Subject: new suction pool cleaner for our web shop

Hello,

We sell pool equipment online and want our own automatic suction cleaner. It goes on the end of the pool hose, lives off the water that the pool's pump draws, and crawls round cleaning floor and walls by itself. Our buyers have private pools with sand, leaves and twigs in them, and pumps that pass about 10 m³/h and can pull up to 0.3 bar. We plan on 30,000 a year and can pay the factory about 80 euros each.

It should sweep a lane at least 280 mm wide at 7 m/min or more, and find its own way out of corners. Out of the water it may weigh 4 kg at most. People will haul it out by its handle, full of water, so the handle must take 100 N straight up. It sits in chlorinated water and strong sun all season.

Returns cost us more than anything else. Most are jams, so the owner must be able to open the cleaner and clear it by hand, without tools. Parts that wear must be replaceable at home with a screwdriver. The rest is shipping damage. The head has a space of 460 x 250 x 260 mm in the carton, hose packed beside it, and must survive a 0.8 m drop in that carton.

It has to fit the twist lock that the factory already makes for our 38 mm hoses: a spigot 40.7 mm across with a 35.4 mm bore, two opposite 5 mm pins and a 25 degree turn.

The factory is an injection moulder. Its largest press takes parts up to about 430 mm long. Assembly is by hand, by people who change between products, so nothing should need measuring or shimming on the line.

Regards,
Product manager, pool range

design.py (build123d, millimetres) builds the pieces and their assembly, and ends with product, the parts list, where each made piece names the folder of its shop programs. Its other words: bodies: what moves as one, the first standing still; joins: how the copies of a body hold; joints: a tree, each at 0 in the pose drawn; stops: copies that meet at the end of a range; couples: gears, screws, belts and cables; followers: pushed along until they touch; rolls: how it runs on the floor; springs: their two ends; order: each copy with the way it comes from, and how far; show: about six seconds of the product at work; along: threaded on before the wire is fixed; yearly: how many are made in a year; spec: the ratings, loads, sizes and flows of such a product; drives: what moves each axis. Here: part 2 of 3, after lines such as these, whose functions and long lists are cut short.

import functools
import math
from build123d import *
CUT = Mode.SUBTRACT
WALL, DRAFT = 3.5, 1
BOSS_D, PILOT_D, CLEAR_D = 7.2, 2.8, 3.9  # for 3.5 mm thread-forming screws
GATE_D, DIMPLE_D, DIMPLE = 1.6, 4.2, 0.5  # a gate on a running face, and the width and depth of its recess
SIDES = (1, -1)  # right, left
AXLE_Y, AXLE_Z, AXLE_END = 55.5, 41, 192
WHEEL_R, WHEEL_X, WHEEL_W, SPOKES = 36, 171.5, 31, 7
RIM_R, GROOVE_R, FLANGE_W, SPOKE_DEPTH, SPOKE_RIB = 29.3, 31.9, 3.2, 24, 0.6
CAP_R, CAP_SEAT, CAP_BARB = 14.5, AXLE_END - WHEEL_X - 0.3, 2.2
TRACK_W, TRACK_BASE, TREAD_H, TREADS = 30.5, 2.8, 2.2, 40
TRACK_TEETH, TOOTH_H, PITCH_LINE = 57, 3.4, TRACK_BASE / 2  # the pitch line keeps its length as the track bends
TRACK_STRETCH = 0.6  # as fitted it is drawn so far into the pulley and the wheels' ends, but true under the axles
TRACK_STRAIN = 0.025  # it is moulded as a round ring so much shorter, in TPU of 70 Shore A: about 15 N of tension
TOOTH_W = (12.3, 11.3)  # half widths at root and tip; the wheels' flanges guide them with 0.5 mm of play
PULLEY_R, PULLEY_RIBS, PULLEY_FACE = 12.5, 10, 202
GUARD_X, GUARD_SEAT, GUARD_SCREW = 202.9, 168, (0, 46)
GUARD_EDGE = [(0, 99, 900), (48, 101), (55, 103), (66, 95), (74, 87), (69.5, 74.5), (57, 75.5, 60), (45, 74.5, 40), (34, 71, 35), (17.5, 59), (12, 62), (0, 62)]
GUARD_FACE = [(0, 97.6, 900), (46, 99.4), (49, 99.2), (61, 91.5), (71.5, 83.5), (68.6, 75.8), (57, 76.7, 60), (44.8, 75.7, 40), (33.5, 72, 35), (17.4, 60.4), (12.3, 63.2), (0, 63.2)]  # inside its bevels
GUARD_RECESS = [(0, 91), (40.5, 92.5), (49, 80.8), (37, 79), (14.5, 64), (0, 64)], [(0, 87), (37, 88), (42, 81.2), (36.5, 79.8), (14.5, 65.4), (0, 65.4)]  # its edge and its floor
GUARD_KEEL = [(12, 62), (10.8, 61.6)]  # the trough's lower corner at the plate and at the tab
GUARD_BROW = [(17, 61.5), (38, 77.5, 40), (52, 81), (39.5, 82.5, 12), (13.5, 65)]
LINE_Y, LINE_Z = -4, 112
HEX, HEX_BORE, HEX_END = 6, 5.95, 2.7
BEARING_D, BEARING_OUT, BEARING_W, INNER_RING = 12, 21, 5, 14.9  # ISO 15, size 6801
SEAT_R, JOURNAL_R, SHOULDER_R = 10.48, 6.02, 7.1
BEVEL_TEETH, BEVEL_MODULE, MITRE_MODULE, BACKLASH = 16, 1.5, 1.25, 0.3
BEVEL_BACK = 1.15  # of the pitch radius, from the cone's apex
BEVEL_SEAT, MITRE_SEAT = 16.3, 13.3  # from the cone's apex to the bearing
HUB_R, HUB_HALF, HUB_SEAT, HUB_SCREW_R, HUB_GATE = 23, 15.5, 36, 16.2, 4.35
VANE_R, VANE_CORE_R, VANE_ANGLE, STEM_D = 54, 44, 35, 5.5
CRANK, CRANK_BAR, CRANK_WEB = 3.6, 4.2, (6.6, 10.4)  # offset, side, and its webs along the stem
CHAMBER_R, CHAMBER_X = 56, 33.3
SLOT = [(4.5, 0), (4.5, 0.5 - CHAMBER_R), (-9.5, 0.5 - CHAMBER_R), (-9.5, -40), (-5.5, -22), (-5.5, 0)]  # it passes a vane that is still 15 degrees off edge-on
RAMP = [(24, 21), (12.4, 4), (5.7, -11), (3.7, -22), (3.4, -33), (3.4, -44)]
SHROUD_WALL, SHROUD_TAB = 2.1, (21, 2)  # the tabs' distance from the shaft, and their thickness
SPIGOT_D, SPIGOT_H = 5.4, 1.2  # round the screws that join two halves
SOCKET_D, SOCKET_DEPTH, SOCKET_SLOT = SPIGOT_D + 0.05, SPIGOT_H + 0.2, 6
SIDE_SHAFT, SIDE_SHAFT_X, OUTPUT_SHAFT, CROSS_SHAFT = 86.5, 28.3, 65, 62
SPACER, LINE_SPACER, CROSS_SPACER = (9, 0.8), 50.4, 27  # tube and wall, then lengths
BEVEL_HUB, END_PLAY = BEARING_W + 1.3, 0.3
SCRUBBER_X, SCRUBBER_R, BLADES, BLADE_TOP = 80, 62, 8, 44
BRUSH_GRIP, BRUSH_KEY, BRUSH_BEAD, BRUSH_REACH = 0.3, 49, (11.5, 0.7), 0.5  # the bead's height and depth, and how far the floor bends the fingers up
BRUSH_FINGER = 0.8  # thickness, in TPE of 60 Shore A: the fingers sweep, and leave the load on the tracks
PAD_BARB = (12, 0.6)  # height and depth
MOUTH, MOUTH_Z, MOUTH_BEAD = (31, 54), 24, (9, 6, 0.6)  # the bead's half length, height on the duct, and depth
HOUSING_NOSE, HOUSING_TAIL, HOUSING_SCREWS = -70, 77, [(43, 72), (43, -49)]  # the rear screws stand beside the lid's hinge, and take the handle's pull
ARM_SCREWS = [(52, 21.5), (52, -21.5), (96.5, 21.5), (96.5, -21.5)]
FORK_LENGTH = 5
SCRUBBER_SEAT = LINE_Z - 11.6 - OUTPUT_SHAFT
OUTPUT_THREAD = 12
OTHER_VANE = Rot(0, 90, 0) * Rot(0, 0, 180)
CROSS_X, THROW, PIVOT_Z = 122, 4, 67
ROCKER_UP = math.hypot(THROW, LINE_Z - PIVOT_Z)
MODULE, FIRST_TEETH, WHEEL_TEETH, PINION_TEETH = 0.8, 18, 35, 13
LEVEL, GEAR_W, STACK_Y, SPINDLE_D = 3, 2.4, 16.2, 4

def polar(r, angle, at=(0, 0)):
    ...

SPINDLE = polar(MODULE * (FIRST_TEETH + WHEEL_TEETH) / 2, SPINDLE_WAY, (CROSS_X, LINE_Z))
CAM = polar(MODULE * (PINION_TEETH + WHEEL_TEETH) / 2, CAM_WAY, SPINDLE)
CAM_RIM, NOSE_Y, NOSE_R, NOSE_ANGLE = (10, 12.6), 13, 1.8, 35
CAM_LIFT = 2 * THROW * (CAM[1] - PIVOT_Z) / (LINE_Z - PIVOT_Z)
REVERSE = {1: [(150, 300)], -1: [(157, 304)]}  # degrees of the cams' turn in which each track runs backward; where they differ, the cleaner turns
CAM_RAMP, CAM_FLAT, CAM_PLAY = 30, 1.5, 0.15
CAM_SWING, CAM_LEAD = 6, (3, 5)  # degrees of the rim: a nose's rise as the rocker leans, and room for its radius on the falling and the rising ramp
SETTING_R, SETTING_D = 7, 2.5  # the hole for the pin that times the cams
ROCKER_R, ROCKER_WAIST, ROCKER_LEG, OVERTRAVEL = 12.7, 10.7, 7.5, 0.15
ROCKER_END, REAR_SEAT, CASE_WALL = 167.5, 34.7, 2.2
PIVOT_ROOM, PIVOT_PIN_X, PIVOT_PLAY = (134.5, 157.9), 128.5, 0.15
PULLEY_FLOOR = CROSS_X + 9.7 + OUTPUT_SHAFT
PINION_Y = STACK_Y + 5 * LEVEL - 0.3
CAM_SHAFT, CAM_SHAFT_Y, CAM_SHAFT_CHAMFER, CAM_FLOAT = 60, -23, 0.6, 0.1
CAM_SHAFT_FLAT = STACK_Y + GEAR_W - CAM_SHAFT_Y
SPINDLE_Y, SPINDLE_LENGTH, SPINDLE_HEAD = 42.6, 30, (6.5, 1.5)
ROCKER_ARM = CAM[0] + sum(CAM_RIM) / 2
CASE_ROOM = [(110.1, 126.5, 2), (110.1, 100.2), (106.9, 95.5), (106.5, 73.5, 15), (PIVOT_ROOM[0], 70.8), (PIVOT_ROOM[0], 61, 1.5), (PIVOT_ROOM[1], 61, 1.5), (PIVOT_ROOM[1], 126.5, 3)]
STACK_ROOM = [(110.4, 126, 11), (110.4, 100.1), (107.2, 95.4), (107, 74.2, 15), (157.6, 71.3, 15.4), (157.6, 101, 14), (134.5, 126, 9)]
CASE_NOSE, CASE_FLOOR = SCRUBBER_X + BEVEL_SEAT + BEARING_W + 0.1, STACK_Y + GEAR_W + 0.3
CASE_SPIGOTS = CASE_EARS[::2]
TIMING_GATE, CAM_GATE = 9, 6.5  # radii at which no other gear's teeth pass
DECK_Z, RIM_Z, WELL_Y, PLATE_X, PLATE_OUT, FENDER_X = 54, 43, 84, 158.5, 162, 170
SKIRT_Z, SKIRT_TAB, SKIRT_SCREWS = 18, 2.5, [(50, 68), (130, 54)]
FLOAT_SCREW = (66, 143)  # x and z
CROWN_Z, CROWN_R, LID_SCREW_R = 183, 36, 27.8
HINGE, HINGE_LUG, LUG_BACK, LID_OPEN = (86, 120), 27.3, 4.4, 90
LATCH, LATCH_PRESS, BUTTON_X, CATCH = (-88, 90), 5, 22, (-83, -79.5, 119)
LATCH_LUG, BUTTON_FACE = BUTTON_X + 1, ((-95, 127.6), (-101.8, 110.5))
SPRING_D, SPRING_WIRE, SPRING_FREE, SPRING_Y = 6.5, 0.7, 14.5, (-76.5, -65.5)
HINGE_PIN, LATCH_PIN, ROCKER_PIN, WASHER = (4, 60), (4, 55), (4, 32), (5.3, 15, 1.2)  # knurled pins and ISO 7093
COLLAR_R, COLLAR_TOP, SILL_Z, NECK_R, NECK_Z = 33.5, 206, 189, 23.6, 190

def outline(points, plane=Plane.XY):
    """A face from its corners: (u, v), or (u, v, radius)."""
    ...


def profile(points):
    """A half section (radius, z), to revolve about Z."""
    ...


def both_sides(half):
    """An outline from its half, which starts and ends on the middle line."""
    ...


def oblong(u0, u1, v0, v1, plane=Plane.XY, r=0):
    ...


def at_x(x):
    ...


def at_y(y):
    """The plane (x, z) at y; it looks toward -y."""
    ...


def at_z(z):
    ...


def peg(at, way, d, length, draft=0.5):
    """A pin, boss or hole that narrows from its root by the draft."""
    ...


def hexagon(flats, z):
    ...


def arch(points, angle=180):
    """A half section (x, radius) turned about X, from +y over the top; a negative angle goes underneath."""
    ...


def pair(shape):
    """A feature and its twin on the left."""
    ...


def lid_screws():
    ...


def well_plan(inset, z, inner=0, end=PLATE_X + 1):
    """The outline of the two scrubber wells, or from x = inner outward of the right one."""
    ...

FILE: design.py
def make_skirt():
    """Built about the scrubbers' line, so that it fits either side."""
    with BuildPart() as skirt:
        add(Solid.make_loft([well_plan(0.2, RIM_Z, 22, PLATE_X - 1.2), well_plan(0.7, SKIRT_Z, 22.5, PLATE_X - 1.7)]))
        add(Solid.make_loft([well_plan(3.6, RIM_Z, 20, PLATE_X - 4.5), well_plan(3.3, SKIRT_Z, 20, PLATE_X - 4.2)]), mode=CUT)
        body = Solid.make_loft([well_plan(1.5, RIM_Z, 23, PLATE_X - 2.4), well_plan(1.6, SKIRT_Z, 23, PLATE_X - 2.5)])
        for x, y in SKIRT_SCREWS:
            for s in SIDES:
                tab = Solid.extrude(oblong(x - 7, x + 7, LINE_Y + s * (y - 5), LINE_Y + s * (y + 25), at_z(RIM_Z), 3), (0, 0, -SKIRT_TAB))
                gussets = [Solid.make_loft([oblong(u - t, u + t, LINE_Y + s * (y + reach), LINE_Y + s * (y + 25), at_z(z)).outer_wire() for t, reach, z in ((0.9, -1, RIM_Z - 1), (0.7, 18, SKIRT_Z + 2))]) for u in (x - 5.5, x + 5.5)]
                add([part & body for part in (tab, *gussets)])
                add(peg((x, LINE_Y + s * y, RIM_Z - SKIRT_TAB), (0, 0, 1), CLEAR_D, SKIRT_TAB, 0), mode=CUT)
    with BuildPart() as centred:
        add(Pos(0, -LINE_Y) * skirt.part)
    return centred.part


def barb_windows():
    """They reach through from the wheel's back, and leave a ledge for each barb of the cap"""
    return [Solid.extrude_taper(oblong(-3.5, 3.5, s * 12.9, s * (CAP_R + 0.9), at_z(CAP_SEAT + CAP_BARB)), (0, 0, -CAP_SEAT), -0.5) for s in SIDES]


def make_wheel():
    """An idler with a star of spokes, on two ball bearings; the track's teeth pass through the groove in its rim."""
    back, half = WHEEL_W - SPOKE_DEPTH, 180 / SPOKES
    seat, face = CAP_SEAT, WHEEL_W - SPOKE_RIB
    with BuildPart() as wheel:
        revolve(profile([(RIM_R + 0.4, 0), (WHEEL_R, 0), (WHEEL_R, FLANGE_W - 0.4), (GROOVE_R, FLANGE_W), (GROOVE_R, WHEEL_W - FLANGE_W), (WHEEL_R, WHEEL_W - FLANGE_W + 0.4), (WHEEL_R, face, 0.4),
                         (RIM_R - 1, face), (RIM_R - 3, WHEEL_W), (0, WHEEL_W), (0, 0), (12.4, 0), (12.6, seat - 2.8), (14.5, seat - 2.8), (14.7, back), (RIM_R, back)]), Axis.Z)
        rib = Solid.extrude_taper(oblong(RIM_R - 4, WHEEL_R - 0.8, -1.1, 1.1, at_z(face)), (0, 0, SPOKE_RIB), 20)  # each spoke runs out over the rim
        add([rib.rotate(Axis.Z, 2 * half * k) for k in range(SPOKES)])
        with BuildSketch(at_z(back), mode=Mode.PRIVATE) as window:
            with BuildLine():
                corners = [polar(RIM_R, 2.3), polar(23, 3.2), polar(23, 2 * half - 3.2), polar(RIM_R, 2 * half - 2.3)]
                Line(*corners[:2])
                ThreePointArc(corners[1], polar(17.4, half), corners[2])
                Line(*corners[2:])
                ThreePointArc(corners[3], polar(RIM_R, half), corners[0])
            make_face()
        small = window.sketch_local.face()
        through = Solid.make_loft([(at_z(back) * small).outer_wire(), at_z(WHEEL_W) * small.outer_wire().offset_2d(0.25, Kind.INTERSECTION)])
        eye = Solid.extrude_taper(outline([(20.8, 0), (16.7, 2.7), (16.7, -2.7)], at_z(WHEEL_W)), (0, 0, 2.2 - SPOKE_DEPTH), DRAFT)
        add([cutter.rotate(Axis.Z, 2 * half * k) for k in range(SPOKES) for cutter in (through, eye)], mode=CUT)
        at = (*polar(RIM_R - 0.1, half), WHEEL_W)  # a drop-shaped lug with an eye, between two spokes
        add([peg(at, (0, 0, -1), 4.8, SPOKE_DEPTH, -0.5), Solid.extrude(outline([(RIM_R + 5, 0), (RIM_R + 0.9, 2.1), (RIM_R + 0.9, -2.1)], at_z(face)), (0, 0, SPOKE_RIB)).rotate(Axis.Z, half)])
        add(peg(at, (0, 0, -1), 2.2, 6), mode=CUT)
        revolve(profile([(0, 0), (SEAT_R + 0.4, 0), (SEAT_R, 0.4), (SEAT_R, BEARING_W), (9.3, BEARING_W), (9.45, seat - BEARING_W), (SEAT_R, seat - BEARING_W), (SEAT_R, seat - 0.4), (SEAT_R + 0.4, seat),
                         (CAP_R + 0.1, seat), (CAP_R + 0.25, WHEEL_W), (0, WHEEL_W)]), Axis.Z, mode=CUT)
        add(barb_windows(), mode=CUT)
    return wheel.part


def pry_notch():
    """It lies under the rim of the hub cap's crown, where a blade in the seam can hook"""
    return Solid.extrude_taper(oblong(-CAP_R - 2, 3.5 - CAP_R, -3, 3, at_z(CAP_SEAT)), (0, 0, WHEEL_W - 2 - CAP_SEAT), DRAFT)


def make_hub_cap():
    """Two slit tongues of its skirt snap under ledges in the wheel, and cam out again when a blade in the notch lifts it."""
    seat = CAP_SEAT
    with BuildPart() as cap:
        revolve(profile([(0, WHEEL_W - 0.5), (6, WHEEL_W - 0.3, 20), (10.8, WHEEL_W + 0.6), (CAP_R - 0.35, WHEEL_W - 0.8), (CAP_R + 0.14, WHEEL_W - 3), (CAP_R + 0.05, seat + 0.6), (CAP_R - 0.3, seat), (CAP_R - 1.15, seat),
                         (CAP_R - 1.3, WHEEL_W - 2.5), (10.6, WHEEL_W - 1.5), (0, WHEEL_W - 2.4)]), Axis.Z)
        barb = profile([(CAP_R - 1, seat), (CAP_R - 0.3, seat), (CAP_R + 0.5, seat + CAP_BARB - 0.9), (CAP_R + 0.5, seat + CAP_BARB - 0.6), (CAP_R, seat + CAP_BARB + 0.1), (CAP_R - 1, seat + CAP_BARB + 0.1)])
        add([Solid.revolve(barb, 20, Axis.Z).rotate(Axis.Z, s * 90 - 10) for s in SIDES])
        add([Solid.extrude_taper(oblong(e * 2.6, e * 3.8, s * 11, s * 17, at_z(seat)), (0, 0, WHEEL_W - 3.2 - seat), DRAFT) for s in SIDES for e in SIDES], mode=CUT)
        add(pry_notch(), mode=CUT)
    return cap.part


def track_path(out):
    """The loop round both wheels and the pulley, so far outside them, from the top of the pulley. In (y, z)."""
    rounds = [((THROW, LINE_Z - TRACK_STRETCH), PULLEY_R + out), *(((e * (AXLE_Y - TRACK_STRETCH), AXLE_Z), WHEEL_R + out) for e in (-1, 1))]
    ways = [math.degrees(math.atan2(b[1] - a[1], b[0] - a[0]) - math.acos((ra - rb) / math.dist(a, b))) % 360 for (a, ra), (b, rb) in zip(rounds, rounds[1:] + rounds[:1])]
    edges = []
    for (at, r), a, b, onto in zip([*rounds, rounds[0]], [90, *ways], [*ways[:2], ways[2] + 360, 90], [*rounds[1:], rounds[0], None]):
        edges.append(Edge.make_three_point_arc(*(polar(r, angle, at) for angle in (a, (a + b) / 2, b))))
        if onto:
            edges.append(Edge.make_line(polar(r, b, at), polar(onto[1], b, onto[0])))
    return edges


def free_path(out):
    """The round ring that the track is moulded as, so far outside the line that runs on the wheels."""
    r = sum(edge.length for edge in track_path(PITCH_LINE)) / (1 + TRACK_STRAIN) / math.tau
    return [Edge.make_circle(r + out - PITCH_LINE, Plane((0, AXLE_Z + WHEEL_R, 0)))]


def along_track(edges, count, shift=0.0):
    """Evenly spaced planes on a loop: x along it, y into it."""
    planes = []
    for k in range(count):
        s = (k + shift) / count * sum(e.length for e in edges)
        for edge in edges:
            if s <= edge.length:
                planes.append(Plane(edge @ (s / edge.length), x_dir=edge % (s / edge.length), z_dir=(0, 0, 1)))
                break
            s -= edge.length
    return planes


def track_on(path):
    """The track on a loop, built in (y, z), across its width along Z."""
    half = TRACK_W / 2
    with BuildPart() as track:
        extrude(Face(Wire(path(TRACK_BASE)), [Wire(path(0))]), half, both=True)
        tooth = Solid.make_loft([oblong(-t, t, -w, w, at_y(PITCH_LINE + y)).outer_wire() for t, w, y in zip((2.3, 1.1), TOOTH_W, (-0.5, TOOTH_H))])
        add([plane * tooth for plane in along_track(path(PITCH_LINE), TRACK_TEETH)])
        for s in SIDES:
            tread = Solid.extrude(outline([(-4.5, 1.2), (-3.4, 0.1 - TREAD_H), (0, -TREAD_H), (3.4, 0.1 - TREAD_H), (4.5, 1.2)], Plane.XY), (0, 0, s * half))
            add([plane * tread for plane in along_track(path(TRACK_BASE), TREADS, 0.25 + 0.2 * s)])
    return track.part


def make_track():
    """As it lies on the wheels and the pulley."""
    return track_on(track_path)


def make_pulley():
    """Along Z, at its distance from the middle of the cleaner."""
    start, floor = ROCKER_END + 7 + END_PLAY, PULLEY_FLOOR
    with BuildPart() as pulley:
        revolve(profile([(0, start), (5.8, start), (6.5, floor - 1), (7.4, floor + 1), (7.5, PULLEY_FACE - 2.4), (PULLEY_R, PULLEY_FACE - 2.4), (PULLEY_R, PULLEY_FACE, 0.6), (9.5, PULLEY_FACE), (9, PULLEY_FACE - 0.6),
                         (7, PULLEY_FACE - 0.6), (6.6, PULLEY_FACE), (5.3, PULLEY_FACE), (5.1, floor + 2), (0, floor + 2)]), Axis.Z)
        rib = Solid.make_loft([outline([(5, -t * 0.8), (r, -t), (r, t), (5, t * 0.8)], at_z(z)).outer_wire() for r, t, z in ((PULLEY_R - 0.35, 0.95, WHEEL_X + 4), (PULLEY_R - 0.1, 1.2, PULLEY_FACE - 2))])
        add([rib.rotate(Axis.Z, 360 * k / PULLEY_RIBS) for k in range(PULLEY_RIBS)])
        add([peg((0, 0, start), (0, 0, 1), 8, floor - start - 7.5, DRAFT), peg((0, 0, floor), (0, 0, 1), 4.4, 2, 0)], mode=CUT)
        extrude(hexagon(HEX_BORE, floor), -8, mode=CUT)
    return pulley.part


def make_guard():
    """It covers the track above the wheels, and reaches between them to its one screw."""
    with BuildPart() as guard:
        extrude(outline(both_sides(GUARD_EDGE), at_x(GUARD_X)), 1.2)
        loft([outline(both_sides(half), at_x(GUARD_X + x)) for half, x in ((GUARD_EDGE, 1.2), (GUARD_FACE, 2.4))], ruled=True)
        loft([outline(both_sides(half), at_x(GUARD_X + x)) for half, x in zip(GUARD_RECESS, (2.4, 1.7))], ruled=True, mode=CUT)
        loft([outline(both_sides([(0, z), (y, z), (30 - thin, 76), (27.6, 78.6 - thin), (10.4, 65.4 - thin), (0, 65.4 - thin)]), at_x(x)) for x, (y, z), thin in zip((GUARD_X, GUARD_SEAT), GUARD_KEEL, (0, 0.6))], ruled=True)
        extrude(outline(both_sides([(0, 63.5), (10.7, 63.5), (10.7, 61), (14.5, 57), (15, 42), (12, 38, 3), (5, 36.5), (0, 36.5)]), at_x(GUARD_SEAT)), WALL)
        for s in SIDES:
            extrude(outline([(s * y, *rest) for y, *rest in GUARD_BROW], at_x(GUARD_X + 1.2)), 1.8, taper=20)
            extrude(outline([(s * y, z) for y, z in (*GUARD_EDGE[2:5], (72.2, 85.4), (64.4, 93.1), (53.9, 100.8))], at_x(GUARD_X)), -15, taper=DRAFT)
            loft([oblong(s * (8.8 + g), s * (10.6 - g), z, 63, at_x(x)) for x, z, g in ((GUARD_SEAT + WALL, 41, 0), (GUARD_SEAT + 26, 61, 0.25))], ruled=True)  # a gusset beside the screw
        add(peg((GUARD_SEAT + WALL, *GUARD_SCREW), (1, 0, 0), 13, 2, 3))
        add([peg((GUARD_SEAT + WALL, *GUARD_SCREW), (1, 0, 0), 9.4, 3, -3), peg((GUARD_SEAT, *GUARD_SCREW), (1, 0, 0), 4.6, WALL, 0)], mode=CUT)
    return guard.part


def blade(squeeze, beaded=True):
    """One blade along +X; it thins toward the floor. Its rib keys a brush, which snaps over a bead on two of the blades."""
    edge = [(8.5, 0), (SCRUBBER_R, 0), (SCRUBBER_R - 0.8, 6 - BLADE_TOP, 12), (8.5, 8 - BLADE_TOP)]
    sheet = Solid.make_loft([(Pos(0, s * (2.3 - squeeze), BLADE_TOP) * Rot(-0.9 * s, 0, 0) * outline(edge, Plane.XZ)).outer_wire() for s in SIDES], ruled=True)
    z, out = BRUSH_BEAD[0], 1.8 + BRUSH_BEAD[1] - squeeze
    bead = Solid.extrude(outline(both_sides([(0, z - 3), (1, z - 3), (out, z), (out, z + 0.6), (1, z + 1.6), (0, z + 1.6)]), at_x(BRUSH_KEY)), (7, 0, 0))
    return sheet.fuse(peg((BRUSH_KEY, 0, BLADE_TOP), (0, 0, -1), 6.4 - 2 * squeeze, BLADE_TOP - 9, 0.9), *[bead] * beaded)


def pad_barb(r):
    """The wear pad's barb, or its groove in the scrubber, from above."""
    z, deep = PAD_BARB
    return [(r, z + 2.4), (r + deep, z + 0.7), (r + deep, z + 0.3), (r, z)]


def make_scrubber():
    """Eight soft blades on a hub with a hexagon socket."""
    with BuildPart() as scrubber:
        revolve(profile([(2.2, SCRUBBER_SEAT - 3), (6.4, SCRUBBER_SEAT - 3), *pad_barb(6.7), (6.8, 7), (9.6, 7), (10.2, BLADE_TOP), (7.6, BLADE_TOP), (7.4, SCRUBBER_SEAT), (5.9, SCRUBBER_SEAT), (5.6, DECK_Z - 7 - END_PLAY), (2.2, DECK_Z - 7 - END_PLAY)]), Axis.Z)
        extrude(hexagon(HEX_BORE, SCRUBBER_SEAT), 20, mode=CUT)
        add([blade(0, k % (BLADES // 2) == 0).rotate(Axis.Z, 360 * k / BLADES) for k in range(BLADES)])
    return scrubber.part


def make_wear_pad():
    with BuildPart() as pad:
        revolve(profile([(0, 2.5), (8, 3.5, 12), (12, 5.5), (12, 7), (7, 7), *pad_barb(6.9)[::-1], (6.4, 15), (5, 15), (4.8, 6), (0, 5.2)]), Axis.Z)
    return pad.part


def make_brush():
    """It snaps onto the lower edge of a blade. Its five thin fingers are drawn straight; the floor bends them back."""
    with BuildPart() as brush:
        extrude(outline([(44, 16.5), (63.5, 16.5), (63.5, 4), (44, 3.5)], at_y(0)), 3.9, both=True, taper=2)
        extrude(outline([(62.5, 16), (76, 11, 2), (76, 4.5), (62.5, 4.5)], at_y(0)), 1.8, both=True, taper=2)
        for k in range(5):
            x = 59.5 + 3.6 * k
            extrude(oblong(x, x + 2, 3.6, 7, at_y(0)), 7, both=True, taper=2)
            extrude(oblong(x, x + 2, -BRUSH_REACH, 4, at_y(0)), BRUSH_FINGER / 2, both=True)
        add(blade(BRUSH_GRIP), mode=CUT)
    return brush.part


# ---------------------------------------------------------------- turbine and its housings, about the turbine's centre

def chamber(wall, side):
    """The upper (1) or lower (-1) half of the water chamber, grown by a wall."""
    x, r = CHAMBER_X + wall, CHAMBER_R + wall
    slab = Solid.extrude(outline([(-x, 0), (x, 0), (x - 0.6, side * 65), (0.6 - x, side * 65)], at_y(-70)), (0, 140, 0))
    return Solid.make_sphere(r, Plane.YZ) & slab


def duct(wall, z):
    w, l = MOUTH[0] / 2 - WALL + wall, MOUTH[1] / 2 - WALL + wall
    return Solid.extrude_taper(oblong(-w, w, -l, l, at_z(z), w - 0.5), (0, 0, -45 - z), -0.7)


def mouth_beads(z, play):
    """The adapter's two beads, or with play their grooves in the duct."""
    half, up, deep = MOUTH_BEAD
    x, z, r = MOUTH[0] / 2, z + up, 1.3 + play
    return pair(Solid.extrude(outline([(x + 0.6, z - r), (x, z - r), (x - deep - play, z - r + deep), (x - deep - play, z + r - deep), (x, z + r), (x + 0.6, z + r)], at_y(-half - play)), (0, 2 * (half + play), 0)))


def hub_bearing_room(angle):
    return arch([(CHAMBER_X - 18, 0), (CHAMBER_X - 18, 8.4), (HUB_SEAT - 0.15, 8.4), (HUB_SEAT - 0.1, SEAT_R), (HUB_SEAT + BEARING_W + 0.1, SEAT_R), (HUB_SEAT + BEARING_W + 0.15, 8.4), (60, 8.4), (60, 0)], angle)


def spring_pocket(r, grown=0):
    return peg((0, HOUSING_NOSE, 0), (0, 1, 0), 2 * r, SPRING_Y[1] - LINE_Y - HOUSING_NOSE + grown, 0)


def half_space(side):
    return Solid.make_box(400, 400, 200, Plane((-200, -200, 0 if side > 0 else -200)))


def make_lower_housing():
    """The bowl under the turbine, with the mouth's duct, two bearing saddles and the latch's lugs."""
    y, z = LATCH[0] - LINE_Y, LATCH[1] - LINE_Z
    with BuildPart() as housing:
        add(chamber(WALL, -1))
        add(duct(WALL, MOUTH_Z - LINE_Z))
        extrude(outline(both_sides([(0, HOUSING_NOSE), (30, HOUSING_NOSE, 4), (48, -54, 4), (48, -27), (57, -27, 4), (57, 27, 4), (48, 27), (48, HOUSING_TAIL, 4), (0, HOUSING_TAIL)])), -WALL)
        add(pair(arch([(CHAMBER_X + 1, 0), (CHAMBER_X + 1, 12.7), (43.3, 12.7), (43.6, 0)], -180)))
        add(spring_pocket(5.8, 3) & half_space(-1))
        for x, v in HOUSING_SCREWS:
            add(pair(peg((x, v, -1), (0, 0, -1), BOSS_D, 10)))
            add(pair(peg((x, v, 0), (0, 0, -1), PILOT_D, 11)), mode=CUT)
        edge = [(-52, 0), (HOUSING_NOSE, 0), (y - 4.8, z + 6), (y - 4.4, z - 2.5), (y - 2, z - 4.5), (y + 5, z - 4.5), (-50, -10)]
        add(pair(Solid.make_loft([Wire.make_polygon([(x + lean * w, v, w) for v, w in edge]) for x, lean in ((LATCH_LUG - 0.1, -0.009), (LATCH_LUG + 3.7, 0.009))])))
        add([chamber(0, -1), duct(0, MOUTH_Z - LINE_Z), *mouth_beads(MOUTH_Z - LINE_Z, 0.15), *pair(hub_bearing_room(-180)), spring_pocket(SPRING_D / 2 + 0.3)], mode=CUT)
        add([pocket for tab in shroud_tabs(0.1) for pocket in pair(tab)], mode=CUT)
        x, v = ARM_SCREWS[0]  # a socket and a fork locate it on the chassis' two rear bosses
        lip = [(BOSS_D / 2 + 0.05, 0), (5, 0), (4.9, -2), (BOSS_D / 2 + 0.4, -2), (BOSS_D / 2 + 0.08, -1.5)]
        add(Pos(x, v, -WALL) * Solid.revolve(profile(lip), 360, Axis.Z))
        add([Pos(-x, v, -WALL) * Rot(0, 0, 90 * s) * Solid.extrude(outline(lip, at_y(-FORK_LENGTH / 2)), (0, FORK_LENGTH, 0)) for s in SIDES])
        add([peg((-30, y, z), (1, 0, 0), LATCH_PIN[0] - 0.04, 60, 0), *(p for x, v in ARM_SCREWS[:2] for p in pair(peg((x, v, -WALL), (0, 0, 1), CLEAR_D, WALL, 0)))], mode=CUT)
    return housing.part


def make_mouth_adapter():
    """It snaps onto the duct and narrows the mouth for fine dirt."""
    w, l = MOUTH[0] / 2, MOUTH[1] / 2
    with BuildPart() as adapter:
        extrude(oblong(-w - 1.7, w + 1.7, -l - 1.7, l + 1.7, at_z(-2), w + 1.2), 12, taper=-0.7)
        extrude(oblong(-w, w, -l, l, at_z(0), w - 0.5), 10, taper=-0.7, mode=CUT)
        extrude(oblong(-11, 11, -21, 21, at_z(-2), 10.5), 2, mode=CUT)
        add(mouth_beads(0, 0))
    return adapter.part


def cheek(depth):
    """The hump on each side of the hub that shrouds the vanes."""
    slab = Solid.extrude(outline([(17.5 + depth, -1), (32.9 - depth, -1), (32.3 - depth, 41), (18.1 + depth, 41)], at_y(-50)), (0, 100, 0))
    return arch([(16, 0), (16, 20 - 1.6 * depth), (29.5, 38 - 1.6 * depth), (36, 38 - 1.6 * depth), (36, 0)]) & slab


def shroud_tabs(play):
    """Two dovetails, or with play their pockets in the lower housing's flange."""
    y, thick = SHROUD_TAB
    tab = [(CHAMBER_X - 2, 2.5 + play), (CHAMBER_X + 1, 2.5 + play), (CHAMBER_X + 4.5 + play, 4.5 + 1.5 * play)]
    return [Solid.extrude(outline([*((x, s * y + v) for x, v in tab), *((x, s * y - v) for x, v in tab[::-1])]), (0, 0, -thick)) for s in SIDES]


def make_shroud():
    """It carries a cheek on under the hub, so that the next vane seals before the last one feathers. The middle housing holds it down."""
    with BuildPart() as shroud:
        add(cheek(0).mirror(Plane.XY))
        add(shroud_tabs(0))
        add([cheek(SHROUD_WALL).mirror(Plane.XY), hub_bearing_room(-180)], mode=CUT)
    return shroud.part


def shaft_cover(depth):
    end = SCRUBBER_X + BEVEL_SEAT
    return arch([(31.5, 0), (31.5, 12.7 - depth), (42.5 + depth * 0.4, 12.7 - depth), (47 + depth * 0.4, 17 - depth), (end + 3.2 - depth, 17 - depth), (end + 3.6 - depth, 0)])


def bearing_cap():
    """It holds the outer bearing down; the gearbox's nose takes that bearing's thrust."""
    start = SCRUBBER_X + BEVEL_SEAT
    return arch([(start + 2, 0), (start + 2, 12.7), (start + BEARING_W - 0.2, 12.7), (start + BEARING_W, 0)])


def ramp():
    """The fence that turns each vane edge-on before it reaches the slot."""
    sections = []
    for z, g in ((0, 0.35), (44, -0.4)):
        near, far = (Edge.make_spline([Vector(x + d, y - 0.3 * d, z) for x, y in RAMP]) for d in (-g, 2.6 + g))
        sections.append(Wire([near, Edge.make_line(near @ 1, far @ 1), far, Edge.make_line(far @ 0, near @ 0)]))
    return Solid.make_loft(sections) & Solid.make_sphere(VANE_CORE_R - 1.5, Plane.YZ)


def hub_room():
    return Solid.make_sphere(HUB_R + 1, Plane.YZ) & Solid.extrude(outline([(-17.3, -1), (17.3, -1), (16.8, 30), (-16.8, 30)], at_y(-30)), (0, 60, 0))


def vane_openings():
    """The wide way up behind the hub, and the narrow way down in front of it."""
    fan = [(0, 0), (17.4, 0), (17.8, 22.4), (32.3, 41.8), (32.3, 45.5), (17, CHAMBER_R - 0.5, 40), (0, CHAMBER_R - 0.5)]
    return [Solid.extrude(face, (0, 0, WALL + 0.01)) for face in (outline(both_sides(fan)), outline(SLOT))]


def outer_seat():
    end = SCRUBBER_X + BEVEL_SEAT + BEARING_W
    return arch([(SCRUBBER_X, 0), (SCRUBBER_X, SEAT_R), (end + 5, SEAT_R), (end + 5, 0)])


def make_middle_housing():
    """It holds the drive line in its saddles, parts the water's two ways and carries the lid's hinge."""
    y, z = HINGE[0] - LINE_Y, HINGE[1] - LINE_Z
    end = SCRUBBER_X + BEVEL_SEAT + 5
    with BuildPart() as housing:
        extrude(outline(both_sides([(0, HOUSING_NOSE), (30, HOUSING_NOSE, 4), (48, -54, 4), (48, -27), (end, -27, 4), (end, 27, 4), (48, 27), (48, HOUSING_TAIL, 4), (33, y + LUG_BACK, 4), (0, y + LUG_BACK)])), WALL)
        for grown, mode in ((WALL + 2.6, Mode.ADD), (WALL + 0.6, CUT)):  # the lip round the upper chamber
            with BuildSketch(at_z(WALL)):
                Circle(CHAMBER_R + grown)
                Rectangle(2 * (CHAMBER_X + grown), 140, mode=Mode.INTERSECT)
            extrude(amount=2, mode=mode)
        add([*pair(cheek(0)), *pair(shaft_cover(0)), *pair(bearing_cap()), spring_pocket(5.8, 1.2) & half_space(1), ramp()])
        post = (FLOAT_SCREW[0], 0, FLOAT_SCREW[1] - LINE_Z)
        add(pair(peg(post, (0, 0, -1), BOSS_D, post[2] - 15.5, -0.5)))
        add(pair(peg(post, (0, 0, -1), PILOT_D, post[2] - 17)), mode=CUT)
        edge = [(CHAMBER_R - 1, 1), (y + LUG_BACK - 0.1, 1), (y + LUG_BACK - 0.2, z + 2), (y + 2, z + 4.5), (y - 3, z + 4.5), (CHAMBER_R - 1, WALL + 1.5)]
        add(pair(Solid.make_loft([Wire.make_polygon([(x + lean * w, v, w) for v, w in edge]) for x, lean in ((HINGE_LUG - 0.1, 0.012), (HINGE_LUG + 3.6, -0.012))])))
        add(vane_openings(), mode=CUT)
        add([hub_room(), *pair(cheek(SHROUD_WALL)), *pair(hub_bearing_room(180)), spring_pocket(SPRING_D / 2 + 0.3)], mode=CUT)
        add(pair(shaft_cover(2.2) & Solid.make_box(70, 40, 20, Plane((43.4, -20, 0)))), mode=CUT)
        add(pair(outer_seat()), mode=CUT)
        add([peg((-35, y, z), (1, 0, 0), HINGE_PIN[0] - 0.04, 70, 0), *(p for x, v in ARM_SCREWS + HOUSING_SCREWS for p in pair(peg((x, v, 0), (0, 0, 1), CLEAR_D, WALL, 0)))], mode=CUT)
    return housing.part


def bearing_notches():
    return pair(peg((30, 0, 0), (1, 0, 0), 26.2, 8, 0))


def make_upper_chamber():
    """The dome over the turbine, with the outlet, the catch and the hinge's knuckles."""
    y, z = HINGE[0] - LINE_Y, HINGE[1] - LINE_Z
    front, back, catch = CATCH[0] - LINE_Y, CATCH[1] - LINE_Y, CATCH[2] - LINE_Z
    crown = CROWN_Z - WALL - LINE_Z
    with BuildPart() as cap:
        add(chamber(WALL, 1))
        add(peg((0, 0, 48), (0, 0, 1), 40.3, NECK_Z - LINE_Z - 48.5))
        for x, v in lid_screws():
            add(peg((x, v - LINE_Y, crown), (0, 0, -1), 6.4, crown - 46, -0.5))
            add(peg((x, v - LINE_Y, crown), (0, 0, -1), 2.3, 15), mode=CUT)
        extrude(oblong(-13, 13, front, -55, at_z(catch), 2), WALL)
        for x in (-13, 10.6):  # gussets over the catch
            add(Solid.make_loft([oblong(x + g, x + 2.4 - g, v, -44, at_z(w)).outer_wire() for g, v, w in ((0, front + 2, catch + WALL), (0.25, -52, catch + 20))]))
        extrude(oblong(-9.8, 9.8, back, back + 7.5, at_z(catch)), WALL, mode=CUT)
        edge = [(50, WALL + 2.2), (y - 6, WALL + 2.2), (y - 2, z - 4.1), (y + 1.5, z - 4.1), (y + 4, z - 1.8), (y + z - WALL - 0.05, z + 5.5), (y - 6, z + 7), (42, 28)]
        add(pair(Solid.make_loft([Wire.make_polygon([(x + lean * w, v, w) for v, w in edge]) for x, lean in ((HINGE_LUG - 4, 0.01), (HINGE_LUG - 0.35, -0.01))])))
        add([chamber(0, 1), peg((0, 0, 45), (0, 0, 1), 35.6, 35), *bearing_notches(), peg((-35, y, z), (1, 0, 0), HINGE_PIN[0] + 0.25, 70, 0)], mode=CUT)
        extrude(oblong(-45, 45, -60, 60), WALL + 0.05, mode=CUT)
    return cap.part


def hub_screws():
    return [polar(HUB_SCREW_R, 45 + 90 * k) for k in range(4)]


def stem_bores():
    return [peg((-30, 0, 0), (1, 0, 0), STEM_D + 0.3, 60, 0), peg((0, -30, 0), (0, 1, 0), STEM_D + 0.3, 60, 0)]

def spigot(at, way):
    """A ring round a screw, with a lead-in; it locates one half of a housing in the other."""
    r = SPIGOT_D / 2
    return Plane(at, z_dir=way) * Solid.revolve(profile([(1.6, 0), (r, 0), (r, SPIGOT_H - 0.3), (r - 0.3, SPIGOT_H), (1.6, SPIGOT_H)]), 360, Axis.Z)


def spigot_socket(at, way):
    return peg(at, way, SOCKET_D, SOCKET_DEPTH, 0)


def gate_stub(at, way):
    """What stays of a pin gate; it breaks off just below the face."""
    return peg(Vector(at) + Vector(way) * 0.1, way, GATE_D, DIMPLE, 0)


def gate_dimple(at, way):
    return peg(at, way, DIMPLE_D, DIMPLE, 10).cut(gate_stub(at, way))


def gate_notch(z):
    """The gate's recess in the narrow end of a hub."""
    return Solid.extrude_taper(oblong(-DIMPLE_D / 2, DIMPLE_D / 2, HUB_GATE - 2.6, HUB_GATE + 2.6, at_z(z)), (0, 0, -DIMPLE), 10).cut(gate_stub((0, HUB_GATE, z), (0, 0, -1)))


def make_hub_half():
    """Along Z. Two of its screw bosses take heads, and two take the threads of the other half's screws. Each stem runs in the shell and in a rib."""
    with BuildPart() as hub:
        Sphere(HUB_R)
        extrude(oblong(-30, 30, -30, 30), HUB_HALF, mode=Mode.INTERSECT)
        add(Solid.make_sphere(HUB_R - 2.8) & peg((0, 0, 0), (0, 0, 1), 50, HUB_HALF - 2.3, 0), mode=CUT)
        revolve(profile([(3.8, HUB_HALF - 2.3), (7.3, HUB_HALF - 2.3), (SHOULDER_R - 0.1, HUB_SEAT), (JOURNAL_R, HUB_SEAT), (JOURNAL_R, HUB_SEAT + BEARING_W - 0.4), (JOURNAL_R - 0.4, HUB_SEAT + BEARING_W),
                         (0, HUB_SEAT + BEARING_W), (0, SIDE_SHAFT_X - 2.5), (3.6, SIDE_SHAFT_X - 2.5)]), Axis.Z)
        add(peg((0, 0, 0), (0, 0, 1), 7.8, HUB_HALF + 1), mode=CUT)
        extrude(hexagon(HEX_BORE, SIDE_SHAFT_X), 7.7, mode=CUT)
        extrude(hexagon(HEX_BORE, SIDE_SHAFT_X + 7.7), 6, taper=-0.7, mode=CUT)
        rib = Solid.extrude_taper(oblong(CRANK_WEB[1] + 0.4, CRANK_WEB[1] + 2.4, -9.5, 9.5), (0, 0, HUB_HALF - 1), -0.5)
        add([rib.rotate(Axis.Z, 90 * k) for k in range(4)])
        for k, (x, y) in enumerate(hub_screws()):
            add(peg((x, y, 0), (0, 0, 1), (9.6, 6.4)[k % 2], HUB_HALF - 1, -DRAFT) & Solid.make_sphere(HUB_R - 1))
            if k % 2:
                add(peg((x, y, 0), (0, 0, 1), 2.3, 12), mode=CUT)
                add(spigot((x, y, 0), (0, 0, -1)))
            else:
                add([spigot_socket((x, y, 0), (0, 0, 1)), peg((x, y, 0), (0, 0, 1), 3.2, WALL, 0), peg((x, y, WALL), (0, 0, 1), 6, 15, -DRAFT)], mode=CUT)
        add([*stem_bores(), gate_notch(HUB_SEAT + BEARING_W)], mode=CUT)
    return hub.part


def fan_blade(r0, r1, thick, angle=VANE_ANGLE):
    """A sector about +Y, thickest along its spine."""
    corners = [polar(r, 90 + s * angle) for r, s in ((r1, 1), (r0, 1), (r0, -1), (r1, -1))]
    face = Face(Wire([*Wire.make_polygon(corners, close=False).edges(), Edge.make_three_point_arc(corners[3], (0, r1), corners[0])]))
    diamond = outline([(0, thick / 2), (35, thick / 2 - 0.35), (35, 0.35 - thick / 2), (0, -thick / 2), (-35, 0.35 - thick / 2), (-35, thick / 2 - 0.35)], Plane.XZ)
    return Solid.extrude(Pos(0, 0, -5) * face, (0, 0, 10)) & Solid.extrude(diamond, (0, 60, 0))


def vane_core():
    root = (HUB_R + 0.7) / math.cos(math.radians(VANE_ANGLE))
    return fan_blade(root, VANE_CORE_R, 3.3).fuse(fan_blade(root + 8, VANE_CORE_R + 4, 1.6, VANE_ANGLE - 4))


def make_vane_pair():
    """Two vanes at right angles on one stem along Y; its crank passes that of the other pair."""
    with BuildPart() as vanes:
        add([vane_core(), OTHER_VANE * vane_core()])
        half, (near, far), root = CRANK_BAR / 2, CRANK_WEB, HUB_R + 1
        web = [(-half, -half), (half, -half), (CRANK + half, CRANK - half), (CRANK + half, CRANK + half), (CRANK - half, CRANK + half), (-half, half)]
        for s in SIDES:
            add([peg((0, s * far, 0), (0, s, 0), STEM_D, root - far, 0), peg((0, s * root, 0), (0, s, 0), STEM_D, 12, 6)])  # the stem runs out in the blade
            add(Solid.extrude(outline(web, at_y(s * near)), (0, s * (far - near), 0)))
        extrude(oblong(CRANK - half, CRANK + half, CRANK - half, CRANK + half, Plane.XZ), near, both=True)
    return vanes.part


def make_vane_rim():
    with BuildPart() as rim:
        add(fan_blade(VANE_CORE_R - 4, VANE_R, 3.4))
        add(peg((0, 0, -5), (0, 0, 1), 2 * VANE_CORE_R, 10, 0), mode=CUT)
        add(vane_core(), mode=CUT)
    return rim.part


# ---------------------------------------------------------------- gears and shafts

def toothed(teeth, flank, z):
    """A gear's outline from one flank: (radius, half angle) at the root and at three points of the involute."""
    edges = []
    for k in range(teeth):
        a = 360 * k / teeth
        up, down = ([(*polar(r, a + s * half), z) for r, half in flank] for s in (-1, 1))
        edges += [Edge.make_line(*up[:2]), Edge.make_three_point_arc(*up[1:]), Edge.make_line(up[3], down[3]), Edge.make_three_point_arc(*down[:0:-1]), Edge.make_line(down[1], down[0]),
                  Edge.make_line(down[0], (*polar(flank[0][0], a + 360 / teeth - flank[0][1]), z))]
    return Wire(edges)


def spur(teeth, z):
    pitch = MODULE * teeth / 2
    base, root, tip = pitch * math.cos(math.radians(20)), pitch - 1.25 * MODULE, pitch + MODULE
    involute = lambda r: math.tan(math.acos(base / r)) - math.acos(base / r)
    half = lambda r: math.degrees(math.pi / 2 / teeth - 0.05 / pitch + involute(pitch) - involute(r))
    start = max(base, root + 0.25)
    return Face(toothed(teeth, [(root, half(start)), *((r, half(r)) for r in (start, pitch, tip))], z))


def bevel_gear(module, seat, hub):
    """A 45 degree gear with its cone's apex at the origin, and a hub for a bearing."""
    r, pitch = module * BEVEL_TEETH / 2, math.pi / 4
    base, step = math.asin(math.sin(pitch) * math.cos(math.radians(20))), module / (r * math.sqrt(2))
    involute = lambda g: math.acos(min(math.cos(g) / math.cos(base), 1)) / math.sin(base) - math.acos(min(math.tan(base) / math.tan(g), 1))
    half = lambda g: math.degrees(math.pi / 2 / BEVEL_TEETH - BACKLASH / 4 / r + involute(pitch) - involute(max(g, base)))
    toe, back = 0.72 * r, BEVEL_BACK * r
    with BuildPart() as gear:
        add(Solid.make_loft([toothed(BEVEL_TEETH, [(z * math.tan(g), half(g)) for g in (pitch - 1.25 * step, base, pitch, pitch + step)], z) for z in (toe, back)], ruled=True))
        add(peg((0, 0, back), (0, 0, -1), 2.19 * r, back - toe, DRAFT), mode=Mode.INTERSECT)
        revolve(profile([(0, back), (SHOULDER_R, back), (SHOULDER_R, seat), (JOURNAL_R, seat), (JOURNAL_R, seat + BEARING_W - 0.4), (JOURNAL_R - 0.4, seat + hub), (0, seat + hub)]), Axis.Z)
        revolve(profile([(0, toe), (0.5 * r, toe), (0.47 * r, 0.97 * r), (0, 0.97 * r)]), Axis.Z, mode=CUT)
        extrude(hexagon(HEX_BORE, toe), 20, mode=CUT)
        extrude(hexagon(HEX_BORE, seat + BEARING_W - 0.4), 2, taper=-4, mode=CUT)
        add(gate_notch(seat + hub), mode=CUT)
    return gear.part


def make_bevel_gear():
    return bevel_gear(BEVEL_MODULE, BEVEL_SEAT, BEVEL_HUB)


def make_mitre_gear():
    return bevel_gear(MITRE_MODULE, MITRE_SEAT, BEARING_W)


def make_bearing_bush():
    with BuildPart() as bush:
        revolve(profile([(0, 0), (JOURNAL_R - 0.4, 0), (JOURNAL_R, 0.4), (JOURNAL_R, BEARING_W), (SHOULDER_R, BEARING_W), (SHOULDER_R, BEARING_W + 1.5), (5.8, BEARING_W + 1.5), (5.6, 12), (0, 12)]), Axis.Z)
        extrude(hexagon(HEX_BORE, 0), 12, mode=CUT)
    return bush.part


def make_timing_pinion():
    """Along Z, at its y on the cross shaft; its sleeve backs the rear mitre gear."""
    start = THROW + MITRE_SEAT + BEARING_W
    with BuildPart() as pinion:
        revolve(profile([(0, start), (5.3, start), (5.5, PINION_Y), (6.2, PINION_Y), (6.2, REAR_SEAT - 0.8), (6.9, REAR_SEAT - 0.8), (6.9, REAR_SEAT), (JOURNAL_R, REAR_SEAT),
                         (JOURNAL_R, REAR_SEAT + BEARING_W - 0.4), (JOURNAL_R - 0.4, REAR_SEAT + BEARING_W), (0, REAR_SEAT + BEARING_W)]), Axis.Z)
        extrude(spur(FIRST_TEETH, PINION_Y), REAR_SEAT - 0.8 - PINION_Y, dir=(0, 0, 1))
        extrude(hexagon(HEX_BORE, start), 20, mode=CUT)
        add(peg((0, 0, start), (0, 0, 1), 7.4, 3.2, 3), mode=CUT)
    return pinion.part


def make_timing_gear():
    """A wheel and a pinion in one; five of them, stacked on two spindles, slow the drive to the cams."""
    with BuildPart() as gear:
        extrude(spur(WHEEL_TEETH, 0), GEAR_W, dir=(0, 0, 1))
        extrude(spur(PINION_TEETH, 0), 2 * LEVEL - 0.2 - GEAR_W, dir=(0, 0, -1))
        add([peg((0, 0, -4), (0, 0, 1), SPINDLE_D + 0.2, 8, 0), peg((0, 0, GEAR_W), (0, 0, -1), SPINDLE_D + 0.8, 0.4, 45), gate_dimple((0, TIMING_GATE, GEAR_W), (0, 0, -1))], mode=CUT)
    return gear.part


def cam_hollow(angles, floor, top):
    """Where a cam's rim is low: it leaves the top at the first angle, lies on the floor from the second to the third, and is back at the fourth."""
    start, a, b, end = sorted(angles)
    rounds = [[(*polar(r, angle), floor) for angle in (a, (a + b) / 2, b)] for r in (CAM_RIM[0] - 1, CAM_RIM[1] + 1)]
    sector = Wire([Edge.make_three_point_arc(*rounds[0]), Edge.make_line(rounds[0][2], rounds[1][2]), Edge.make_three_point_arc(*rounds[1][::-1]), Edge.make_line(rounds[1][0], rounds[0][0])])
    ramps = [Solid.make_loft([Wire.make_polygon([(*polar(r, inside), floor), (*polar(r, low), floor), (*polar(r, high), top), (*polar(r, high), top + 1), (*polar(r, inside), top + 1)])
                              for r in (CAM_RIM[0] - 1, CAM_RIM[1] + 1.5)]) for inside, low, high in ((a + 2, a, start), (b - 2, b, end))]
    return [Solid.extrude(Face(sector), (0, 0, top + 1 - floor)), *ramps]


def cam(side, rear):
    """A face cam, Z toward the rocker, z = 0 at STACK_Y. As one of a pair rises the other falls, so the rocker is held both ways.
    Their hubs meet in the rocker's window. The rear one is also the last wheel of the timing train."""
    top = STACK_Y - NOSE_Y + CAM_LIFT / 2
    floor, back, hand = top - CAM_LIFT - CAM_PLAY, REVERSE[side], -side if rear else side
    forward = [(b + CAM_RAMP, a - CAM_RAMP + 360 * (a < b)) for (_, b), (a, _) in zip(back, back[1:] + back[:1])]
    fall, rise = CAM_LEAD
    with BuildPart() as part:
        extrude(spur(WHEEL_TEETH, 0) if rear else Face(Wire.make_circle(CAM_RIM[1] + 1)), GEAR_W, dir=(0, 0, -1))
        revolve(profile([(CAM_RIM[0], 0), (CAM_RIM[1], 0), (CAM_RIM[1] - 0.1, top), (CAM_RIM[0] + 0.1, top)]), Axis.Z)
        for a, b in forward if rear else back:
            angles = (a - CAM_RAMP - CAM_SWING - fall, a + CAM_SWING - fall, b + CAM_SWING + rise, b + CAM_RAMP - CAM_SWING + rise)
            add(cam_hollow([hand * angle for angle in angles], floor, top), mode=CUT)
        add(peg((0, 0, 0), (0, 0, 1), 7.8, STACK_Y, 0.7))
        with BuildSketch(at_z(-GEAR_W)):
            Circle(SPINDLE_D / 2 - 0.04)
            with Locations((CAM_FLAT - 0.04, 0)):
                Rectangle(2, 5, align=(Align.MIN, Align.CENTER), mode=CUT)
        extrude(amount=10, mode=CUT)
        add([peg((0, 0, 6), (0, 0, 1), SPINDLE_D + 0.1, STACK_Y, -0.7), gate_dimple((0, CAM_GATE, -GEAR_W), (0, 0, 1))], mode=CUT)
        if not rear:
            add(peg((-SETTING_R, 0, 0), (0, 0, -1), SETTING_D, GEAR_W, 0), mode=CUT)
    return part.part


def make_right_cam_wheel():
    return cam(1, True)


def make_left_cam_wheel():
    return cam(-1, True)


def make_right_cam():
    return cam(1, False)


def make_left_cam():
    return cam(-1, False)


def make_cam_shaft():
    """The end of its flat is the cams' shoulder."""
    with BuildPart() as shaft:
        Cylinder(SPINDLE_D / 2, CAM_SHAFT, align=(Align.CENTER, Align.CENTER, Align.MIN))
        chamfer(shaft.edges().filter_by(GeomType.CIRCLE), CAM_SHAFT_CHAMFER)
        extrude(oblong(CAM_FLAT, 3, -3, 3), CAM_SHAFT_FLAT, mode=CUT)
    return shaft.part


def make_spindle():
    d, h = SPINDLE_HEAD
    with BuildPart() as spindle:
        revolve(profile([(0, -h), (d / 2, -h, 0.4), (d / 2, 0, 0.3), (SPINDLE_D / 2, 0), (SPINDLE_D / 2, SPINDLE_LENGTH - 0.5), (SPINDLE_D / 2 - 0.3, SPINDLE_LENGTH), (0, SPINDLE_LENGTH)]), Axis.Z)
    return spindle.part


def hex_shaft(length, tapped=0):
    with BuildPart() as shaft:
        extrude(hexagon(HEX, 0), length)
        revolve(profile([(0, 0), (HEX_END, 0), (HEX_END + 1, 1), (HEX_END + 1, length - 1), (HEX_END, length), (0, length)]), Axis.Z, mode=Mode.INTERSECT)
        for z, way in ((0, 1), (length, -1)) if tapped else ():  # M4
            revolve(profile([(r, z + way * depth) for r, depth in ((0, 0), (2, 0), (2, tapped), (1.65, tapped), (1.65, tapped + 3), (0, tapped + 4))]), Axis.Z, mode=CUT)
    return shaft.part


def make_side_shaft():
    return hex_shaft(SIDE_SHAFT)


def make_cross_shaft():
    return hex_shaft(CROSS_SHAFT)


def make_output_shaft():
    return hex_shaft(OUTPUT_SHAFT, OUTPUT_THREAD)


def make_line_spacer():
    """With the hub and the outer bearing it holds the side shaft's two gears in place."""
    return ring(SPACER[0] - 2 * SPACER[1], SPACER[0], LINE_SPACER)


def make_cross_spacer():
    """It keeps the two facing mitre gears apart."""
    return ring(SPACER[0] - 2 * SPACER[1], SPACER[0], CROSS_SPACER)


def rocker_leg(x, thick, half):
    """A flange across the rocker's web, with draft both ways from it."""
    plan = [(x - thick / 2, 0), (x - thick / 2 + 0.15, -15), (x + thick / 2 - 0.15, -15), (x + thick / 2, 0), (x + thick / 2 - 0.15, 15), (x - thick / 2 + 0.15, 15)]
    return Solid.extrude(outline(both_sides(half), at_x(x - thick)), (2 * thick, 0, 0)) & Solid.extrude(outline(plan), (0, 0, 50))


def rocker_bores():
    """The barrel's bore with its two seats, and the holes in the lugs. These lie off centre by their play, so that the track's pull tilts nothing."""
    start, end, pin = CROSS_X + MITRE_SEAT, ROCKER_END, ROCKER_PIN[0] + PIVOT_PLAY
    bore = [(start, 0), (start, SEAT_R + 0.4), (start + 0.4, SEAT_R), (start + BEARING_W, SEAT_R), (start + BEARING_W, 8.5), (ROCKER_ARM, 8.3), (end - BEARING_W, 8.5), (end - BEARING_W, SEAT_R),
            (end - 0.4, SEAT_R), (end, SEAT_R + 0.4), (end, 0)]
    holes = [peg((x, 0, way * PIVOT_PLAY / 3), (way, 0, 0), pin, 8, 0) for x, way in zip(PIVOT_ROOM, SIDES)]
    return [Pos(0, 0, ROCKER_UP) * arch(bore, 360), *holes, peg((PIVOT_ROOM[1], 0, -PIVOT_PLAY / 3), (-1, 0, 0), pin + 1.2, 0.7, 45)]


def make_rocker():
    """It leans the pulley's mitre gear into the front or the rear one as the cams push its noses. Built upright about its pivot.
    A web and two flanges take the track's moment, and the barrel carries its outer bearing out to the pulley."""
    start, nose, boss = CROSS_X + MITRE_SEAT, CAM[1] - PIVOT_Z, BEARING_W + 1.8
    tip = NOSE_Y + NOSE_R * (1 / math.sin(math.radians(NOSE_ANGLE)) - 1)
    flank = (tip - ROCKER_LEG) * math.tan(math.radians(NOSE_ANGLE))
    foot, head = [(0, 0), (4.5, 0), (ROCKER_LEG, nose - flank)], [(ROCKER_LEG, ROCKER_UP - 7), (0, ROCKER_UP - 7)]
    with BuildPart() as rocker:
        add(Pos(0, 0, ROCKER_UP) * arch([(start, 0), (start, ROCKER_R), (start + boss, ROCKER_R), (start + boss + 1, ROCKER_WAIST), (ROCKER_END - boss - 0.2, ROCKER_WAIST), (ROCKER_END - boss, ROCKER_R),
                                         (ROCKER_END, ROCKER_R), (ROCKER_END, 0)], 360))
        add([rocker_leg(start + 1.35, 2.5, [*foot, *head]), rocker_leg(ROCKER_ARM, 3, [*foot, (tip, nose, NOSE_R), (ROCKER_LEG, nose + flank), *head])])
        extrude(oblong(start + 1, ROCKER_ARM, 3.5, ROCKER_UP - 9, Plane.XZ), 1.3, both=True)
        for x0, x1 in ((PIVOT_ROOM[0] + 0.25, PIVOT_ROOM[0] + 6), (PIVOT_ROOM[1] - 6.5, PIVOT_ROOM[1] - 0.2)):
            add(arch([(x0, 0), (x0 + 0.06, 4.6), (x1 - 0.06, 4.6), (x1, 0)], 360))
        add([*rocker_bores(), *(peg((CAM[0], 0, nose), (0, s, 0), 8.2, 1.4, 0) for s in SIDES)], mode=CUT)
    return rocker.part


def case_body(rear, wall):
    """A gearbox half, solid, grown from its room by a wall. The halves meet on the side shaft."""
    way = 1 if rear else -1
    rooms = [(CASE_ROOM, LINE_Y, way * (CASE_FLOOR + wall)), (STACK_ROOM, 10, REAR_SEAT + wall)][:1 + rear]
    shells = [Solid.extrude_taper(Face(outline(room, at_y(y)).outer_wire().offset_2d(wall)) if wall else outline(room, at_y(y)), (0, floor - y, 0), 0.7) for room, y, floor in rooms]
    if wall:
        end = REAR_SEAT + BEARING_W if rear else THROW + MITRE_SEAT + BEARING_W
        shells.append(peg((CROSS_X, way * (end + 1 + wall), LINE_Z), (0, -way, 0), 25.2, 7, -DRAFT))
    return shells[0].fuse(*shells[1:]) if shells[1:] else shells[0]


def case_openings(rear):
    """The seat for the input gear's bearing, with a lip on each side, and the way out for the rocker's barrel."""
    way, seat, r = 1 if rear else -1, CROSS_X - MITRE_SEAT, ROCKER_WAIST + 0.6
    bore = [(CASE_NOSE - 3, 0), (CASE_NOSE - 3, 8.4), (seat - BEARING_W - 0.15, 8.4), (seat - BEARING_W - 0.1, SEAT_R), (seat + 0.05, SEAT_R), (seat + 0.1, 8.4), (seat + 4, 8.4), (seat + 4, 0)]
    window = [(LINE_Y - way * 5, LINE_Z - r - 0.3), (way * (THROW + r), LINE_Z - r, r - 0.5), (way * (THROW + r), LINE_Z + r, r - 0.5), (LINE_Y - way * 5, LINE_Z + r + 0.3)]
    return [Pos(0, LINE_Y, LINE_Z) * arch(bore, 360), Solid.extrude(outline(window, at_x(PIVOT_ROOM[1] - 2)), (8, 0, 0))]


def case_tab(x0, x1, z, root, screw):
    """A flat lug from y = root out past a screw at (x, y); its slot opens the way that the mould does."""
    x, y = screw
    way = math.copysign(1, y - root)
    tab = Solid.make_loft([oblong(x0 - g, x1 + g, z - g, z + WALL + g, at_y(v)).outer_wire() for v, g in ((root, 0.009 * (abs(y - root) - 3)), (y + 5 * way, -0.07))])
    return tab.cut(Solid.extrude(outline([(x - 2, y - 2 * way, 1.9), (x + 2, y - 2 * way, 1.9), (x + 2.2, y + 6 * way), (x - 2.2, y + 6 * way)], at_z(z - 1)), (0, 0, WALL + 2)))


def arm_room():
    """What the case's lugs leave free round the chassis' bearing."""
    return Solid.extrude(oblong(CASE_NOSE - 15, CASE_NOSE, LINE_Y - 16.5, LINE_Y + 16.5, at_z(LINE_Z - 5)), (0, 0, 7))


def pivot_hole():
    return peg((PIVOT_PIN_X, 0, PIVOT_Z), (1, 0, 0), ROCKER_PIN[0] - 0.04, 2 * ROCKER_PIN[1], 0)


def case_sockets():
    """A round socket and an upright slot in the rear half take the front half's two spigots."""
    (x, z), (u, v) = CASE_SPIGOTS
    slot = oblong(u - SOCKET_D / 2, u + SOCKET_D / 2, v - SOCKET_SLOT / 2, v + SOCKET_SLOT / 2, at_y(LINE_Y), 2.5)
    return [spigot_socket((x, LINE_Y, z), (0, 1, 0)), Solid.extrude(slot, (0, SOCKET_DEPTH, 0))]


def spindle_post(d):
    """It reaches across from the front half, carries the spindle's tip and keeps the gears on it."""
    return peg((SPINDLE[0], STACK_Y - 0.6, SPINDLE[1]), (0, -1, 0), d, STACK_Y - 0.6 + CASE_FLOOR + CASE_WALL, -0.55)
